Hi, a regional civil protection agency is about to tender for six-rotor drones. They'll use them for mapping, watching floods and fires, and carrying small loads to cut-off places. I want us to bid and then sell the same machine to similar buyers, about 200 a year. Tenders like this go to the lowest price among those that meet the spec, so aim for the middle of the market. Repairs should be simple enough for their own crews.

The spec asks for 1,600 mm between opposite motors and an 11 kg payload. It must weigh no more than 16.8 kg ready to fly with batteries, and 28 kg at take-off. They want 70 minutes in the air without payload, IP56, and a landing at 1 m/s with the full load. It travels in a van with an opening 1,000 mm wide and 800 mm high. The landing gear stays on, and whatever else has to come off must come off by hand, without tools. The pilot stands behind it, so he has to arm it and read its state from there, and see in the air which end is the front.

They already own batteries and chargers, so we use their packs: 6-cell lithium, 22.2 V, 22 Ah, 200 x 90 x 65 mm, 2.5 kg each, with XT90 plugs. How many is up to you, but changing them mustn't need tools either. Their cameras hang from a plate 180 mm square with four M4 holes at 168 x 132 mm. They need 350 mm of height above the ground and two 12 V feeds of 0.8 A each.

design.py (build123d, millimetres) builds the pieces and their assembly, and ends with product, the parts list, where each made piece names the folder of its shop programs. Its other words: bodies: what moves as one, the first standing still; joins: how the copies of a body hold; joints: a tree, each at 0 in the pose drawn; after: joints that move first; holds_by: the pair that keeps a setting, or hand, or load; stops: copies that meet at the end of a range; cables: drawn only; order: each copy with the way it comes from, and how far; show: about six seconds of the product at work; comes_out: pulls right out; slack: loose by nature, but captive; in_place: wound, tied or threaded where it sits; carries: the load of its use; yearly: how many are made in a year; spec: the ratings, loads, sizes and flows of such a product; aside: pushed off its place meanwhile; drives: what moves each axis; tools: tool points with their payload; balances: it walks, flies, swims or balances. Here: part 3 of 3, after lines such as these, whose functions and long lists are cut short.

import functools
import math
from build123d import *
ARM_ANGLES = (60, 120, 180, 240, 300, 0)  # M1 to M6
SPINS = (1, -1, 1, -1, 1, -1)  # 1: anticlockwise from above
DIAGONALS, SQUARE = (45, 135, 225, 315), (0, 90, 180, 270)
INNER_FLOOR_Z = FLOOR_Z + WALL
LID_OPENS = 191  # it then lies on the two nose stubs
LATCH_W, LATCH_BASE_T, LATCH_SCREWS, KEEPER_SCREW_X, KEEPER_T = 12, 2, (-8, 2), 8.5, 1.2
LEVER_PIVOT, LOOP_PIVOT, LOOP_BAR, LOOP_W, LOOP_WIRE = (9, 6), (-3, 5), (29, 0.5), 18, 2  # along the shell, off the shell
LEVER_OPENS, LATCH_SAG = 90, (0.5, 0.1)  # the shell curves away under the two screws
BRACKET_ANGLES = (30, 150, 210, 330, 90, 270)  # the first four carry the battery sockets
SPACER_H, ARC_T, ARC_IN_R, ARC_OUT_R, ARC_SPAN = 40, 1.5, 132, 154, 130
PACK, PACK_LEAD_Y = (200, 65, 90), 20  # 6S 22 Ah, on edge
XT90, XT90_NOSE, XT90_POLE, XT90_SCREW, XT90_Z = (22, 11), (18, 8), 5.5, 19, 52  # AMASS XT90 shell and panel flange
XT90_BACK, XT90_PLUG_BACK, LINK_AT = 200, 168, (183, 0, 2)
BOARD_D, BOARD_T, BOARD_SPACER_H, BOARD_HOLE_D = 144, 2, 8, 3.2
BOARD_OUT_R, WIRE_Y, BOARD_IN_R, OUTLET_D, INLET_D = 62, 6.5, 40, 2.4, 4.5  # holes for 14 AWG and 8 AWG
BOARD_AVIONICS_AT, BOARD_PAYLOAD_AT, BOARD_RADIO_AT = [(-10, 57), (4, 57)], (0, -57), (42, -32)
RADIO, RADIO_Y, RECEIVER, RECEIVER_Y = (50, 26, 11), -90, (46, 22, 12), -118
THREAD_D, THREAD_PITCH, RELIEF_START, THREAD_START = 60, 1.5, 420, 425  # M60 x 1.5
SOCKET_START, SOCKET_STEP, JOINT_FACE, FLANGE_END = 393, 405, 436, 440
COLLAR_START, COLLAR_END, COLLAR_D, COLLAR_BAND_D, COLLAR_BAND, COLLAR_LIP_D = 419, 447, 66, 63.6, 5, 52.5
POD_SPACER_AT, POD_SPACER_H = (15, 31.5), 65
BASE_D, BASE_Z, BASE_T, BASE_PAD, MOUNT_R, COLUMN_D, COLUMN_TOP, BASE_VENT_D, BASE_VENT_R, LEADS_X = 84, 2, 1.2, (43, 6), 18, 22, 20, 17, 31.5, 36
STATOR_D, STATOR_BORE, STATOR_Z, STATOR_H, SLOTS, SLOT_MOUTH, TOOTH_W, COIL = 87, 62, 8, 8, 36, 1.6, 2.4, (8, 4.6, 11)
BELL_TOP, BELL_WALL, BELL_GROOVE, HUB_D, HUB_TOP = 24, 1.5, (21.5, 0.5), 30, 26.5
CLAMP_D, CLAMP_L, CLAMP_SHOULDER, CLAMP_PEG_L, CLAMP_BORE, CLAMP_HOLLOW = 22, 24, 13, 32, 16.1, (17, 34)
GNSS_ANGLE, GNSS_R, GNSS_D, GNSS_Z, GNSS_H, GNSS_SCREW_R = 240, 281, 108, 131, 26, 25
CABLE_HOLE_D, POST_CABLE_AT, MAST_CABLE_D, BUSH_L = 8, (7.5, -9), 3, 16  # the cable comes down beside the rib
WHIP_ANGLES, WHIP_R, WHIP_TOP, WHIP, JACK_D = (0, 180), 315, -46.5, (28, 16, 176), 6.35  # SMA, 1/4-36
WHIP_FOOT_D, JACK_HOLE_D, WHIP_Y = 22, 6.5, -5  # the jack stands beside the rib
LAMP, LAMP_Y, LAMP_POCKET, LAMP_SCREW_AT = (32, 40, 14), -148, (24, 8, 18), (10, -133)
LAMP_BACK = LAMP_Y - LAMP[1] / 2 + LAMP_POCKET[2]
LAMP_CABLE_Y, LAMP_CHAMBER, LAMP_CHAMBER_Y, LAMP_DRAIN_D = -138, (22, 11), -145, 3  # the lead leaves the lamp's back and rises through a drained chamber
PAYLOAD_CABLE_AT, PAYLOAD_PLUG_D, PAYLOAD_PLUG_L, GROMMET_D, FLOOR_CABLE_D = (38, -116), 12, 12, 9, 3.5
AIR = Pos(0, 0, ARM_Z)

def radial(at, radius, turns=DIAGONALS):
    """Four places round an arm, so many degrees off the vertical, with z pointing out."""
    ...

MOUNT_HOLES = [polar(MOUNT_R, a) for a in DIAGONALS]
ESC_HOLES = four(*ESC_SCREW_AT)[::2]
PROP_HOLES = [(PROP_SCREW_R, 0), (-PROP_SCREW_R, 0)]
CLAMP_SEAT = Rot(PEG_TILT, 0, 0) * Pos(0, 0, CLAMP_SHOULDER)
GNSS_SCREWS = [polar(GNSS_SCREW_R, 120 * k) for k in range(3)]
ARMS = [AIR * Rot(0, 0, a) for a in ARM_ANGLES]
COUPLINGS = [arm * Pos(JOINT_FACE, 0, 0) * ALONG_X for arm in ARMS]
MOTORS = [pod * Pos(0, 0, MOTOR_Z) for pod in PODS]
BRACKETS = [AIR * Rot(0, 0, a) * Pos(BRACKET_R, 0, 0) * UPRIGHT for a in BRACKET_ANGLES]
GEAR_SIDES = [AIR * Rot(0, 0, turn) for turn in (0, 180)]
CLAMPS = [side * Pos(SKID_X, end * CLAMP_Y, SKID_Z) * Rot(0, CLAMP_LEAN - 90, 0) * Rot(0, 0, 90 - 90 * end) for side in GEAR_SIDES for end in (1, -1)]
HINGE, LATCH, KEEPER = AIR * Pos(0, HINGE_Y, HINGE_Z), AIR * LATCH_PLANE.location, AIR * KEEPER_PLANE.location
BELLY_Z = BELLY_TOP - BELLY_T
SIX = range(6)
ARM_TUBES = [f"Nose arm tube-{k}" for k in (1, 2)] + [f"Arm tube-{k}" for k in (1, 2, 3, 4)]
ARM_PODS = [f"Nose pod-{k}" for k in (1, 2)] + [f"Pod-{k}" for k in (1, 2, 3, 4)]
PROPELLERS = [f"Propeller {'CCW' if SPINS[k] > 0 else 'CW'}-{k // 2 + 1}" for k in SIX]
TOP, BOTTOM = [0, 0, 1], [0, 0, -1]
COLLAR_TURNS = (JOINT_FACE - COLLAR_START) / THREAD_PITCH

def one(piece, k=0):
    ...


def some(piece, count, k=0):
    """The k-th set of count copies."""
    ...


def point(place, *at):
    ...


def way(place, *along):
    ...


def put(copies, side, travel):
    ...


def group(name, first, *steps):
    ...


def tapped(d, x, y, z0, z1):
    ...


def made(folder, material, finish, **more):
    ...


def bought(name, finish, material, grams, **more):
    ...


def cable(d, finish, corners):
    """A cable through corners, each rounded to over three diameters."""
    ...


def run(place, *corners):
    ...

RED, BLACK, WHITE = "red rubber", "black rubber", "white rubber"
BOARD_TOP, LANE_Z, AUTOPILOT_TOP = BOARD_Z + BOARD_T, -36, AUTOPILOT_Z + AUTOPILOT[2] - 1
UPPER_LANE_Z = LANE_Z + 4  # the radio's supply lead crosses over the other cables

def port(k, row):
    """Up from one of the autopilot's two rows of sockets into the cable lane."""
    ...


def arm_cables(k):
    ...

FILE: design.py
def battery_cables(k):
    """Pack k to its plug, the main lead from its socket to the board, and the series link. Plus is on +y of every pack, plug and socket.

    Mains and links run round the brackets, in front of the ribs and in the braces' notches, through no window, so that they go in and come out with the board."""
    ahead, nose = 1 if k in (0, 2) else -1, 1 if k < 2 else -1
    pack, socket = AIR * Rot(0, 0, 180 * (k in (1, 2))), AIR * Rot(0, 0, BRACKET_ANGLES[k])
    y0 = (0.5 if ahead > 0 else -1.5) * PACK[1] + PACK_LEAD_Y
    cables = [cable(5, colour, run(pack, (PACK[0] / 2, y0 + y, XT90_Z), (PACK[0] / 2 + 9, y0 + y, XT90_Z)) + run(socket, (XT90_PLUG_BACK - 8, y, XT90_Z), (XT90_PLUG_BACK, y, XT90_Z)))
              for y, colour in ((XT90_POLE, RED), (-XT90_POLE, BLACK))]
    y, turn, beside = nose * XT90_POLE, XT90_BACK + 20.5, -ahead * 34
    main = run(socket, (XT90_BACK, y, XT90_Z), (turn, y, XT90_Z), (turn + 4, y, 10), (turn, beside, -39), (180, beside, -39), (146, 0, -38), (BOARD_IN_R, 0, -38), (BOARD_IN_R, 0, BOARD_TOP))
    cables.append(cable(6, RED if nose > 0 else BLACK, main))
    if ahead > 0:
        link = run(socket, (XT90_BACK, -y, XT90_Z), (turn + 4, -y, XT90_Z), (turn - 6, -y, -5))
        back = run(socket * Rot(0, 0, -60), (turn - 6, y, -5), (turn + 4, y, XT90_Z), (XT90_BACK, y, XT90_Z))
        cables.append(cable(6, BLACK, link + run(pack, LINK_AT) + back))
    return cables


def avionics_cables():
    stub, right, left = AIR * Rot(0, 0, GNSS_ANGLE), AIR * Rot(0, 0, WHIP_ANGLES[0]), AIR * Rot(0, 0, WHIP_ANGLES[1])
    radio_z, jack_top, mast, beside = INNER_FLOOR_Z + RADIO[2], WHIP_TOP + 9, GNSS_R + POST_CABLE_AT[0], POST_CABLE_AT[1]

    def up(x, y, z):
        return run(AIR, (x, y, z), (x, y, LANE_Z))

    def aerial(arm):
        return run(arm, (70, -12, LANE_Z), (185, -12, LANE_Z), (280, -12, -10), (WHIP_R, WHIP_Y, -10), (WHIP_R, WHIP_Y, jack_top))

    lamp = run(AIR, (0, LAMP_BACK, BELLY_Z - LAMP[2] / 2), (0, LAMP_CABLE_Y, BELLY_Z - LAMP[2] / 2), (0, LAMP_CABLE_Y, LANE_Z))
    radio_supply = run(AIR, (*BOARD_RADIO_AT, BOARD_TOP), (*BOARD_RADIO_AT, UPPER_LANE_Z), (0, RADIO_Y, UPPER_LANE_Z), (0, RADIO_Y, radio_z))
    return [*[cable(3, BLACK, up(*at, BOARD_TOP) + port(k, 1)[::-1]) for at, k in zip(BOARD_AVIONICS_AT, (2, 1))],
            cable(MAST_CABLE_D, BLACK, run(stub, (mast, beside, GNSS_Z), (mast, beside, 10), (mast - 12, -13, -6), (185, -13, LANE_Z), (45, -13, LANE_Z)) + port(3, 1)[::-1]),
            cable(2.5, BLACK, up(15, RADIO_Y, radio_z) + port(0, 1)[::-1]),
            cable(2.5, BLACK, up(-15, RECEIVER_Y, INNER_FLOOR_Z + RECEIVER[2]) + port(5, 1)[::-1]),
            cable(FLOOR_CABLE_D, BLACK, lamp + port(4, 1)[::-1]),
            cable(2, BLACK, up(21, RADIO_Y + 6, radio_z) + aerial(right)),
            cable(2, BLACK, up(-20, RECEIVER_Y + 6, INNER_FLOOR_Z + RECEIVER[2]) + run(AIR, (-20, -20, LANE_Z)) + aerial(left)),
            cable(FLOOR_CABLE_D, BLACK, up(*BOARD_PAYLOAD_AT, BOARD_TOP) + up(*PAYLOAD_CABLE_AT, BELLY_Z + PAYLOAD_PLUG_L)[::-1]),
            cable(2.5, BLACK, radio_supply)]


def socket_steps(k):
    """Each socket slides over its rib's ends; the six cure on the keyed mandrels of one fixture."""
    out, name = way(ARMS[k], 1, 0, 0), f"socket {k + 1}"
    return [group(name, one("Socket", k), put(one("Body plug", k), out, 55), put(one("Plug carrier", 2 * k), out, 55), put(one("Dowel", k), TOP, 10)),
            put("@" + name, out, 40),
            *[put(screw, way(ARMS[k] * place, 0, 0, 1), 10) for screw, place in zip(some("Socket screw", 4, k), radial(0, 0))]]


def arm_steps(k):
    out, back, m = way(ARMS[k], 1, 0, 0), way(ARMS[k], -1, 0, 0), k + 1
    return [group(f"controller {m}", one("Heat spreader", k), put(one("Speed controller", k), TOP, 10), put(some("Controller screw", 2, k), BOTTOM, 10),
                  put([one("Controller plug", k), one("Motor plug", k)], TOP, 10)),
            group(f"mount {m}", one("Motor plate", k), put(one("Plate dowel", k), TOP, 10), put(some("Pod spacer", 4, k), BOTTOM, 30), put(some("Spacer screw", 4, k), TOP, 10)),
            group(f"tube {m}", ARM_TUBES[k], put(one("Tube bung", k), back, 50)),
            group(f"collar {m}", one("Collar", k), {"put": [one("Friction ring", k)], "in_place": "opened"}),  # O-rings are squeezed oval or stretched into their grooves
            group(f"arm {m}", one("Spigot", k), {"put": [one("O ring", k)], "in_place": "opened"}, put(one("Arm plug", k), back, 40), put(one("Plug carrier", 2 * k + 1), back, 40),
                  put(f"@tube {m}", out, 40), put(f"@collar {m}", out, 420),
                  *[put(screw, way(ARMS[k] * place, 0, 0, 1), 10) for screw, place in zip(some("Spigot screw", 4, k), radial(0, 0, SQUARE))],
                  put(ARM_PODS[k], out, 110), put(f"@mount {m}", TOP, 90), put(one("Motor backing", k), BOTTOM, 70),
                  put([one(piece, k) for piece in ("Motor base", "Stator", "Rotor bell", "Magnet ring")], TOP, 30), put(some("Motor screw", 4, k), BOTTOM, 80),
                  put(f"@controller {m}", BOTTOM, 40), put(some("Spreader screw", 4, k), BOTTOM, 10)),
            put(f"@arm {m}", out, 40), put(PROPELLERS[k], TOP, 15), put(some("Propeller screw", 2, k), TOP, 20)]


def battery_socket_steps(k):
    """Each socket hangs on the board's leads and is put in from behind its bracket."""
    path = [way(BRACKETS[k], *move) for move in ((0, 0, 6.5), (0, -40, 0), (55, 0, 0), (0, 0, -70), (0, 80, 0))]
    return [{"put": [one("Battery socket", k)], "path": path}, {"put": some("Panel screw", 2, k), "path": path[-2:]}]


def gear_steps(k):
    clamps = (2 * k, 2 * k + 1)
    ends = [way(GEAR_SIDES[k], 0, y, 0) for y in (1, -1)]
    return [group(f"gear {k + 1}", one("Skid", k), *[put(one("Skid clamp", i), end, 370) for i, end in zip(clamps, ends)],
                  *[put(one("Skid plug", i), end, 15) for i, end in zip(clamps, ends)], *[put(one("Leg", i), way(CLAMPS[i] * CLAMP_SEAT, 0, 0, 1), CLAMP_PEG_L + 8) for i in clamps]),
            put(f"@gear {k + 1}", way(GEAR_SIDES[k], 1, 0, 0), 160)]


ALUMINIUM, STRONG_ALUMINIUM, SHEET, LAMINATE, CARBON, STEEL = "aluminium 6061-T6", "aluminium 7075-T6", "aluminium 5052-H32", "phenolic laminate", "#1d1d1f plastic", "stainless steel 304"
# Every screw carries a nylon locking patch, since liquid thread locker cracks polycarbonate; those that pass the shell are set in neutral silicone
SCREWS = {"Hinge screw": "ISO7380 M2.5x6", "Rim screw": "ISO7380 M2.5x8", "Latch screw": "ISO7380 M2.5x4", "Keeper screw": "ISO7380 M2.5x5", "Panel screw": "ISO7380 M2.5x6",
          "Hinge nut": "ISO4032 M2.5", "Keeper nut": "ISO4032 M2.5", "Floor bolt": "ISO7380 M4x10", "Tray screw": "ISO7380 M4x10", "Belly screw": "ISO7380 M4x10",
          "Board screw": "ISO7380 M3x6", "Post screw": "ISO4762 M3x8", "Antenna screw": "ISO7380 M3x8", "Lamp screw": "ISO7380 M3x8",
          "Spacer screw": "ISO7380 M3x6", "Spreader screw": "ISO7380 M3x6", "Controller screw": "ISO7380 M3x6", "Motor screw": "ISO4762 M4x14"}
MOTOR_NAME = "brushless outrunner motor 94 mm, 36 slots, 42 magnets, 100 rpm/V, 48 V 1300 W"
LATCH_NAME = "over-centre draw latch 36 mm, stainless"
COLLAR_THREAD = {"d": THREAD_D, "pitch": THREAD_PITCH}

product = {
    "name": "Six-rotor industrial drone, 1600 mm",
    "yearly": 200,
    "pieces": {
        "Body": made("body", "PC", "white paint"),
        "Body top": made("body_top", "PC", "white paint"),
        "Seam strip": made("seam_strip", "PC", "white plastic"),
        "Rim ring": made("rim_ring", STRONG_ALUMINIUM, "black anodised aluminium"),
        "Lid": made("lid", "PC", "white paint"),
        "Lid ring": made("lid_ring", STRONG_ALUMINIUM, "#a9bfae paint"),
        "Gasket": made("gasket", "foam", "light grey foam"),
        "Eyelet": made("eyelet", ALUMINIUM, "aluminium"),
        "Rib": made("rib", STRONG_ALUMINIUM, "black anodised aluminium"),
        "Leg brace": made("leg_brace", ALUMINIUM, "black anodised aluminium"),
        "Bracket": made("bracket", SHEET, "aluminium"),
        "Floor plate": made("floor_plate", STRONG_ALUMINIUM, "black anodised aluminium"),
        "Support arc": made("support_arc", STRONG_ALUMINIUM, "black anodised aluminium"),
        "Tray": made("tray", STRONG_ALUMINIUM, "black anodised aluminium"),
        "Distribution board": made("distribution_board", "FR4", "green plastic"),
        "Socket": made("socket", ALUMINIUM, "black anodised aluminium", threads=[{"male": True, **COLLAR_THREAD, "from": [0, 0, 0], "to": [0, 0, THREAD_START - JOINT_FACE]}]),
        "Spigot": made("spigot", ALUMINIUM, "black anodised aluminium"),
        "Collar": made("collar", ALUMINIUM, "black anodised aluminium", threads=[{"male": False, **COLLAR_THREAD, "from": [0, 0, COLLAR_START - JOINT_FACE], "to": [0, 0, 1]}]),
        "Plug carrier": made("plug_carrier", "ABS V0", "dark grey plastic"),
        "Arm tube": made("arm_tube", ALUMINIUM, "white paint"),
        "Nose arm tube": made("arm_tube", ALUMINIUM, "#d0141e paint"),
        "Pod": made("pod", "PC", "white paint"),
        "Nose pod": made("pod", "PC", "#d0141e paint"),
        "Tube bung": made("tube_bung", "rubber EPDM", "black rubber"),
        "Motor plate": made("motor_plate", ALUMINIUM, "black anodised aluminium"),
        "Motor backing": made("motor_backing", ALUMINIUM, "black anodised aluminium"),
        "Heat spreader": made("heat_spreader", SHEET, "black anodised aluminium"),
        "Leg": made("leg", STRONG_ALUMINIUM, "black paint"),
        "Cross tube": made("cross_tube", STRONG_ALUMINIUM, "black anodised aluminium"),
        "Leg fitting": made("leg_fitting", ALUMINIUM, "black anodised aluminium"),
        "Skid clamp": made("skid_clamp", ALUMINIUM, "aluminium"),
        "Belly plate": made("belly_plate", LAMINATE, CARBON),
        "Antenna saddle": made("antenna_saddle", ALUMINIUM, "aluminium"),
        "Antenna post": made("antenna_post", "PA12", "white paint"),
        "Antenna foot": made("antenna_foot", "PA12", "black plastic"),
        "Lamp housing": made("lamp_housing", ALUMINIUM, "aluminium"),
        "Skid": bought("roll-wrapped carbon tube 16 x 14 x 860", CARBON, "carbon fibre", 63),
        "Propeller CCW": bought("carbon propeller 29 x 9.5 inch, anticlockwise", "#38393b plastic", "carbon fibre", 100),
        "Propeller CW": bought("carbon propeller 29 x 9.5 inch, clockwise", "#38393b plastic", "carbon fibre", 100),
        "Motor base": bought(MOTOR_NAME, "black anodised aluminium", "aluminium", 52, threads=[tapped(4, x, y, 0, BASE_PAD[1]) for x, y in MOUNT_HOLES]),  # with its two bearings
        "Stator": bought(MOTOR_NAME, "copper", "electrical steel M270-35A", 130),  # the coils are half copper, half air
        "Rotor bell": bought(MOTOR_NAME, "aluminium", "aluminium", 38, threads=[tapped(3, x, y, HUB_TOP, COLUMN_TOP) for x, y in PROP_HOLES]),
        "Magnet ring": bought(MOTOR_NAME, "blackened steel", "steel", 60),
        "Speed controller": bought("potted sensorless speed controller 60 A, 12S, with sealed sockets", "black anodised aluminium", "aluminium", 70, threads=[tapped(3, x, y, 0, 7) for x, y in ESC_HOLES]),
        "Controller plug": bought("sealed connector 45 A, 2 power and 2 signal poles", "black plastic", "PA6", 4),
        "Motor plug": bought("sealed connector 45 A, 3 poles", "yellow plastic", "PA6", 4),
        "Harness socket": bought("XT60 connector 60 A, on the board's leads", "yellow plastic", "PA6", 3.5),
        "Harness plug": bought("XT60 connector 60 A, on the stub's leads", "yellow plastic", "PA6", 3.5),
        "Vent": bought("self-adhesive vent of water-repellent mesh, 22 mm", "black fabric", "fabric", 0.1),
        "Warning label": bought("self-adhesive polycarbonate label 90 x 45, printed: do not lean on the open lid or lay packs on it", "yellow plastic", "PC", 1),
        "Dowel": {"bought": "ISO2338 3x6"},
        "Plate dowel": {"bought": "ISO2338 3x6"},
        "Stop pin": {"bought": "ISO2338 3x24"},
        "O ring": {"bought": "ORING 50x1.5", "material": "rubber NBR"},
        "Friction ring": {"bought": "ORING 58x1.5", "material": "rubber NBR"},
        "Body plug": bought("XT90 flanged connector, 2 power and 2 signal poles, female", "yellow plastic", "PA6", 10),
        "Arm plug": bought("XT90 flanged connector, 2 power and 2 signal poles, male", "yellow plastic", "PA6", 9),
        "Battery": bought("lithium-polymer battery 6S 22.2 V 22 Ah, 25 C, with protection and thermistor", "#2d3f66 plastic", "lithium cells", 2500),
        "Battery pad": bought("self-adhesive anti-slip rubber strip 8 x 1 x 260", "black rubber", "rubber EPDM", 2.5),
        "Strap": bought("hook-and-loop battery strap 25 x 800 with buckle", "black fabric", "fabric", 16, flexible=True),
        "Long strap": bought("hook-and-loop battery strap 25 x 650 with buckle", "black fabric", "fabric", 13, flexible=True),
        "Battery socket": bought("XT90E panel connector 90 A, male", "yellow plastic", "PA6", 10, threads=[tapped(2.5, 0, side * XT90_SCREW, 0, -4) for side in (1, -1)]),
        "Battery plug": bought("XT90-S anti-spark connector 90 A, female", "yellow plastic", "PA6", 9),
        "Autopilot": bought("autopilot module 5 V with two supply inputs, gyroscopes, accelerometers and barometer", "dark grey plastic", "ABS", 55),
        "Damper": bought("self-adhesive damping pad 14 x 14 x 5", "light grey foam", "foam", 0.3),
        "Telemetry radio": bought("telemetry radio module 5 V 0.8 A with its own supply input, 1 W transmitted", "black plastic", "ABS", 22),
        "Receiver": bought("radio-control receiver module 5 V", "black plastic", "ABS", 14),
        "Satellite antenna": bought("satellite antenna module with receiver and compass, 5 V", "white plastic", "ASA", 110, threads=[tapped(3, x, y, 0, 7) for x, y in GNSS_SCREWS]),
        "Band clamp": bought("worm-drive band clamp 80-100 mm", "stainless steel", STEEL, 24, flexible=True),
        "Antenna jack": bought("SMA bulkhead jack", "brass", "brass", 3, threads=[{"male": True, "d": JACK_D, "pitch": 0.706, "from": [0, 0, -2], "to": [0, 0, -9]}]),
        "Radio antenna": bought("SMA paddle antenna", "black plastic", "ABS", 26, threads=[{"male": False, "d": JACK_D, "pitch": 0.706, "from": [0, 0, 0], "to": [0, 0, -8.5]}]),
        "Status lamp": bought("potted status lamp module 5 V with arming button and USB socket", "black plastic", "PC", 6),
        "Payload socket": bought("sealed round 5-pole panel socket 12 V 4 A", "black plastic", "PA6", 5),
        "Grommet": bought("rubber sealing grommet 3 x 9", "black rubber", "rubber EPDM", 0.5),  # grommets and bush are drawn as their cables stretch them
        "Cable bush": bought("rubber cable bush 2.5 x 8 x 16", "black rubber", "rubber EPDM", 0.7),
        "Skid plug": bought("rubber end plug for 16 mm tube", "black rubber", "rubber EPDM", 2),
        "Hinge frame leaf": bought("frame leaf of a loose-pin butt hinge, 32 mm", "brass", "brass", 6),
        "Hinge lid leaf": bought("lid leaf of a loose-pin butt hinge, 32 mm", "brass", "brass", 10),
        "Hinge pin": bought("knurled hinge pin 2 x 32", "brass", "brass", 1),
        "Latch base": bought(LATCH_NAME, "stainless steel", STEEL, 6, threads=[tapped(2.5, 0, y, 0, LATCH_BASE_T) for y in LATCH_SCREWS]),
        "Latch lever": bought(LATCH_NAME, "stainless steel", STEEL, 6),
        "Latch loop": bought(LATCH_NAME, "stainless steel", STEEL, 2),
        "Keeper": bought("keeper for a draw latch, stainless", "stainless steel", STEEL, 4),
        "Thumb screw": bought("wing screw M4x12 with a locking patch", "stainless steel", STEEL, 5, threads=[{**tapped(4, 0, 0, 0, -12), "male": True}]),
        "Tray spacer": bought("hexagon spacer M4 x 40, male-female", "black anodised aluminium", "aluminium", 4.5, threads=[{**tapped(4, 0, 0, 0, -10), "male": True}, tapped(4, 0, 0, SPACER_H, SPACER_H - 10)]),
        "Board spacer": bought("hexagon spacer M3 x 8", "brass", "brass", 1.3, threads=[tapped(3, 0, 0, 0, BOARD_SPACER_H)]),
        "Pod spacer": bought("hexagon spacer M3 x 65", "black anodised aluminium", "aluminium", 3, threads=[tapped(3, 0, 0, 0, 9), tapped(3, 0, 0, POD_SPACER_H, POD_SPACER_H - 9)]),
        "Post insert": {"bought": "INSERT M3x4"},
        "Socket screw": {"bought": "ISO7380 M3x4", "finish": "black zinc flake steel"},
        "Spigot screw": {"bought": "ISO7380 M3x4", "finish": "black zinc flake steel"},
        "Propeller screw": {"bought": "ISO4762 M3x12", "finish": "black zinc flake steel"},
        **{name: {"bought": size, "finish": "stainless steel"} for name, size in SCREWS.items()},
    },
    "bodies": {
        "frame": ["Body-1"],
        **{f"rotor {k + 1}": [PROPELLERS[k], *some("Propeller screw", 2, k), one("Rotor bell", k), one("Magnet ring", k)] for k in SIX},
        **{f"collar {k + 1}": [one("Collar", k), one("Friction ring", k)] for k in SIX},
        "lid": ["Lid-1", "Warning label-1", "Lid ring-1", "Gasket-1", "Hinge lid leaf-1", "Keeper-1", *some("Hinge screw", 2), *some("Hinge nut", 2, 1), *some("Keeper screw", 2), *some("Keeper nut", 2)],
        "lever": ["Latch lever-1"],
        "loop": ["Latch loop-1"],
    },
    "joins": [
        ["Body top-1", "Body-1", "glue"], ["Rim ring-1", "Body top-1", "glue"],
        *[[copy, half, "glue"] for copy in (*some("Seam strip", 6), *some("Rib", 6), *some("Socket", 6)) for half in ("Body-1", "Body top-1")],
        *[[one("Rib", k), copy, "glue"] for k in SIX for copy in ("Floor plate-1", "Rim ring-1", one("Socket", k))],  # by its tenons and its two ends
        *[[copy, "Body-1", "glue"] for copy in ("Floor plate-1", "Vent-1", *some("Antenna foot", 2))], ["Eyelet-1", "Rim ring-1", "glue"],
        *[[copy, "Rim ring-1", "glue"] for copy in some("Bracket", 6)],  # by the ears, and the foot stands in a fillet of glue
        *[[copy, "Body-1", "glue"] for copy in ("Telemetry radio-1", "Receiver-1", *some("Damper", 4))],  # adhesive tape, which peels off for a change
        *[[one("Antenna jack", k), one("Antenna foot", k), "glue"] for k in (0, 1)],
        *[[copy, "Autopilot-1", "glue"] for copy in some("Damper", 4)], *[[copy, "Tray-1", "glue"] for copy in some("Battery pad", 3)],
        *[[one("Leg brace", k), copy, "glue"] for k, a in enumerate(BRACKET_ANGLES[:4]) for copy in ("Floor plate-1", *[one("Rib", ARM_ANGLES.index((a + turn) % 360)) for turn in (-30, 30)])],
        ["Keeper-1", "Lid-1", "glue"], ["Latch base-1", "Body top-1", "glue"], ["Hinge frame leaf-1", "Body top-1", "glue"], ["Hinge lid leaf-1", "Lid ring-1", "glue"],  # screwed down on a bed of sealant
        ["Cable bush-1", "Antenna saddle-1", "press"], ["Lid ring-1", "Lid-1", "glue"], ["Warning label-1", "Lid-1", "glue"], ["Gasket-1", "Lid ring-1", "glue"], ["Hinge pin-1", "Hinge frame leaf-1", "press"],
        ["Band clamp-1", "Body-1", "clamp"], ["Band clamp-1", "Antenna saddle-1", "clamp"], ["Status lamp-1", "Lamp housing-1", "glue"], ["Payload socket-1", "Belly plate-1", "glue"],
        *[[copy, "Antenna post-1", "press"] for copy in some("Post insert", 2)],  # melted in with a hot tip
        *[[one("Stop pin", k), one("Cross tube", k // 2), "press"] for k in range(4)],
        *[[one("Battery plug", k), one("Battery socket", k), "press"] for k in range(4)],  # plugged in by hand and held by their sprung contacts
        *[[strap, pack, "tie"] for strap in some("Strap", 2) for pack in ("Battery-2", "Battery-4")],  # all four straps are buckled round packs and tray
        *[[one("Long strap", k), one("Battery", 2 * k), "tie"] for k in (0, 1)],
        *[[one("Cross tube", tube), one("Leg fitting", k), "glue"] for k, tube in enumerate((0, 1, 1, 0))],
        *[[one("Skid clamp", k), copy, "glue"] for k in range(4) for copy in (one("Leg", k), one("Skid", k // 2))],
        *[[one("Skid plug", k), one("Skid", k // 2), "press"] for k in range(4)],
        *[join for k in SIX for join in (
            [one("Dowel", k), one("Socket", k), "press"], [one("Plug carrier", 2 * k), one("Socket", k), "glue"], [one("Plug carrier", 2 * k + 1), one("Spigot", k), "glue"],
            [ARM_TUBES[k], one("Spigot", k), "glue"], [ARM_PODS[k], ARM_TUBES[k], "glue"], [one("Tube bung", k), ARM_TUBES[k], "press"],
            [one("Motor plate", k), ARM_TUBES[k], "glue"], [one("Motor backing", k), ARM_TUBES[k], "glue"], [one("Plate dowel", k), one("Motor plate", k), "press"],
            [one("Harness plug", k), one("Rib", k), "glue"], [one("Harness socket", k), one("Harness plug", k), "press"],  # these three pairs are plugged by hand too
            [one("Controller plug", k), one("Speed controller", k), "press"], [one("Motor plug", k), one("Speed controller", k), "press"])],
    ],
    "joints": [
        *[{"name": f"M{k + 1}", "type": "hinge", "on": "frame", "moves": f"rotor {k + 1}", "at": point(MOTORS[k], 0, 0, STATOR_Z), "axis": [0, 0, SPINS[k]]} for k in SIX],
        *[{"name": f"collar {k + 1}", "type": "screw", "on": "frame", "moves": f"collar {k + 1}", "at": point(COUPLINGS[k], 0, 0, 0), "axis": way(ARMS[k], 1, 0, 0), "pitch": THREAD_PITCH,
           "range": [0, 360 * COLLAR_TURNS], "comes_out": True, "holds_by": [one("Friction ring", k), one("Spigot", k)]} for k in SIX],
        # The lever is lifted first, which slackens the loop, and the loop is then swung off the keeper; shut, the gasket's push keeps the lever past centre
        {"name": "latch lever", "type": "hinge", "on": "frame", "moves": "lever", "at": point(LATCH, 0, *LEVER_PIVOT), "axis": [-1, 0, 0], "range": [0, LEVER_OPENS], "holds_by": "hand", "after": {"latch loop": 100}},
        {"name": "latch loop", "type": "hinge", "on": "lever", "moves": "loop", "at": point(LATCH, 0, *LOOP_PIVOT), "axis": [1, 0, 0], "slack": True},
        {"name": "lid", "type": "hinge", "on": "frame", "moves": "lid", "at": point(HINGE, 0, 0, 0), "axis": [-1, 0, 0], "range": [0, LID_OPENS], "holds_by": "hand", "after": {"latch lever": 30, "latch loop": 100}},
    ],
    "stops": [{"joint": "lid", "at": LID_OPENS, "between": ["Lid-1", "Body top-1"]}, {"joint": "latch lever", "at": LEVER_OPENS, "between": ["Latch lever-1", "Latch base-1"]}],
    "drives": [{"joint": f"M{k + 1}", "by": [one("Stator", k), one("Magnet ring", k)], "rated": 1.6, "peak": 2.7, "speed": 3800 * 6, "brake": False} for k in SIX],
    "tools": [{"on": "Belly plate-1", "at": point(AIR, 0, 0, BELLY_Z), "payload_kg": 11}],
    "balances": True,

    # Supply rails and what they reach:
    # 44.4 V (50.4 V full), 80 A in a loaded hover, 175 A peak: packs 1 + 4 and 2 + 3 in series (8 AWG links behind the brackets), the pairs in parallel through anti-spark plugs, 8 AWG leads and two 60 A fuses each to the board's shunts.
    # M1 to M6, 29 A peak each: a 40 A fuse on the board, two 14 AWG wires, XT60 pair on the rib, plug pair in the coupling, 60 A controller in the pod, three phase leads. No encoders and no brakes: the controllers read back-EMF and brake electrically.
    # 5 V, 2 x 1 A: two fused 100 V converters, each with its own cable to the autopilot, which takes either; with satellite antenna and compass, receiver and status lamp it draws 0.55 A. It sends a signal pair to each controller.
    # 5 V, 1 A: a third for the telemetry radio alone, which draws 0.8 A when it transmits, through a two-pin socket and a 26 AWG pair. The radio's cable to the autopilot has data and ground, and no 5 V core.
    # 12 V, 2 x 1 A: two more to the payload socket in the belly plate, which also has the autopilot's CAN pair.
    # Stop: the arming button at the tail, the radio's motor cut or a lost signal takes the signal from all six controllers; pulling the battery plugs isolates the aircraft.
    # The board's leads are soldered on the bench and end in the four battery sockets and six XT60, so it lifts out with them; nothing is soldered in the hull or a pod.
    # Each avionics cable has all its cores in one sheath; ties hold the harness to the ribs and are not drawn
    "cables": [*[c for k in SIX for c in arm_cables(k)], *[c for k in range(4) for c in battery_cables(k)], *avionics_cables()],
    "order": [
        {"put": ["Body-1"]}, put("Floor plate-1", TOP, 80), *[put(one(piece, k), TOP, 80) for piece in ("Rib", "Seam strip") for k in SIX],
        *[put(brace, TOP, 80) for brace in some("Leg brace", 4)],
        group("top", "Body top-1", put("Rim ring-1", BOTTOM, 80)), put("@top", TOP, 80),
        put(["Eyelet-1", "Hinge frame leaf-1"], TOP, 15), put(some("Rim screw", 2), TOP, 15), {"put": some("Hinge nut", 2), "path": [[0, 0, -10], [0, -40, 0], [0, 0, 40]]},
        put(["Latch base-1", "Latch lever-1", "Latch loop-1"], way(LATCH, 0, 0, 1), 20), {"put": some("Latch screw", 2), "path": [way(LATCH, 0, 0, -70), [0, 0, 100]]},
        put([*some("Grommet", 2), "Vent-1"], BOTTOM, 15),
        *[{"put": [one("Bracket", k)], "path": [way(BRACKETS[k], 0, 0, -25), [0, 0, 140]]} for k in SIX],
        *[step for k in SIX for step in socket_steps(k)],
        put(some("Leg fitting", 4), BOTTOM, 20), put(some("Floor bolt", 12), TOP, 150), put(some("Tray spacer", 4), TOP, 150),
        *[step for k in (0, 1) for step in (group(f"cross tube {k + 1}", one("Cross tube", k), put(some("Stop pin", 2, k), [0, 1, 0], 30)), put(f"@cross tube {k + 1}", [1, 0, 0], 240))],
        put(some("Board spacer", 4), TOP, 150), put(some("Board screw", 4), BOTTOM, 10), put("Distribution board-1", TOP, 150), put(some("Board screw", 4, 1), TOP, 150),
        *[step for k in range(4) for step in battery_socket_steps(k)],
        put(some("Harness plug", 6), TOP, 130), *[put(one("Harness socket", k), way(ARMS[k], -1, 0, 0), 15) for k in SIX],
        group("belly", "Belly plate-1", put("Payload socket-1", TOP, 15), put("Lamp housing-1", BOTTOM, 10), put(some("Lamp screw", 2), TOP, 12), put("Status lamp-1", [0, -1, 0], 35)),
        put("@belly", BOTTOM, 20), put(some("Belly screw", 8), BOTTOM, 15),
        *gear_steps(0), *gear_steps(1), put(some("Thumb screw", 4), BOTTOM, 15),
        put([*some("Damper", 4), "Telemetry radio-1", "Receiver-1"], TOP, 150), put("Autopilot-1", TOP, 150),
        put(some("Antenna foot", 2), BOTTOM, 10), put(some("Antenna jack", 2), BOTTOM, 15), put(some("Radio antenna", 2), BOTTOM, 15),
        group("mast", "Antenna post-1", put(some("Post insert", 2), BOTTOM, 8), put("Satellite antenna-1", TOP, 10), put(some("Antenna screw", 3), BOTTOM, 12), put("Antenna saddle-1", BOTTOM, 15),
              put(some("Post screw", 2), BOTTOM, 20), put("Cable bush-1", BOTTOM, 20)),
        put("@mast", TOP, 30), {"put": ["Band clamp-1"], "in_place": "opened"},
        *[step for k in SIX for step in arm_steps(k)],
        put(some("Support arc", 2), TOP, 110), put("Tray-1", TOP, 110), put(some("Tray screw", 4), TOP, 110), put(some("Battery pad", 3), TOP, 110),
        *[put(pack, TOP, 110) for pack in some("Battery", 4)], {"put": some("Strap", 2), "in_place": "threaded"}, {"put": some("Long strap", 2), "in_place": "threaded"},  # laced through the tray before it goes in
        *[put(one("Battery plug", k), way(BRACKETS[k], 0, 0, -1), 12) for k in range(4)],
        group("lid ring", "Lid ring-1", put("Hinge lid leaf-1", BOTTOM, 10), put(some("Hinge screw", 2), BOTTOM, 10), put(some("Hinge nut", 2, 1), TOP, 10)),
        group("lid", "Lid-1", put("Keeper-1", way(KEEPER, 0, 0, 1), 10), put(some("Keeper screw", 2), way(KEEPER, 0, 0, 1), 10), put(some("Keeper nut", 2), way(KEEPER, 0, 0, -1), 8),
              put("Warning label-1", BOTTOM, 20), put("@lid ring", BOTTOM, 20), put("Gasket-1", BOTTOM, 20)),
        {**put("@lid", TOP, 40), "aside": {"Latch loop-1": [0, -30, 0]}}, put("Hinge pin-1", [1, 0, 0], 40),  # the loop is swung aside on its pivot
    ],
    "show": [
        {"move": {f"M{k + 1}": 360 for k in SIX}, "seconds": 2},
        {"move": {f"M{k + 1}": 3240 for k in SIX}, "seconds": 4, "steady": True},
    ],
    "carries": [{"on": some("Leg fitting", 4), "newtons": 108}],
    "spec": {
        "grams": 6800 + 4 * 2500,
        "volts": 44.4,
        "ip": 56, "run_hours": 1.17,
        "loads": [{"on": "Motor base-1", "newtons": 85, "way": TOP, "at": point(MOTORS[0], 0, 0, STATOR_Z)},  # a rotor's peak thrust
                  {"on": "Skid clamp-1", "newtons": 300, "way": TOP, "at": point(CLAMPS[0], 0, 0, 0)},
                  {"on": "Battery socket-1", "newtons": 60, "way": way(BRACKETS[0], 0, 0, 1), "at": point(BRACKETS[0], 0, XT90_Z, 0)}],  # a plug pushed home
    },
}
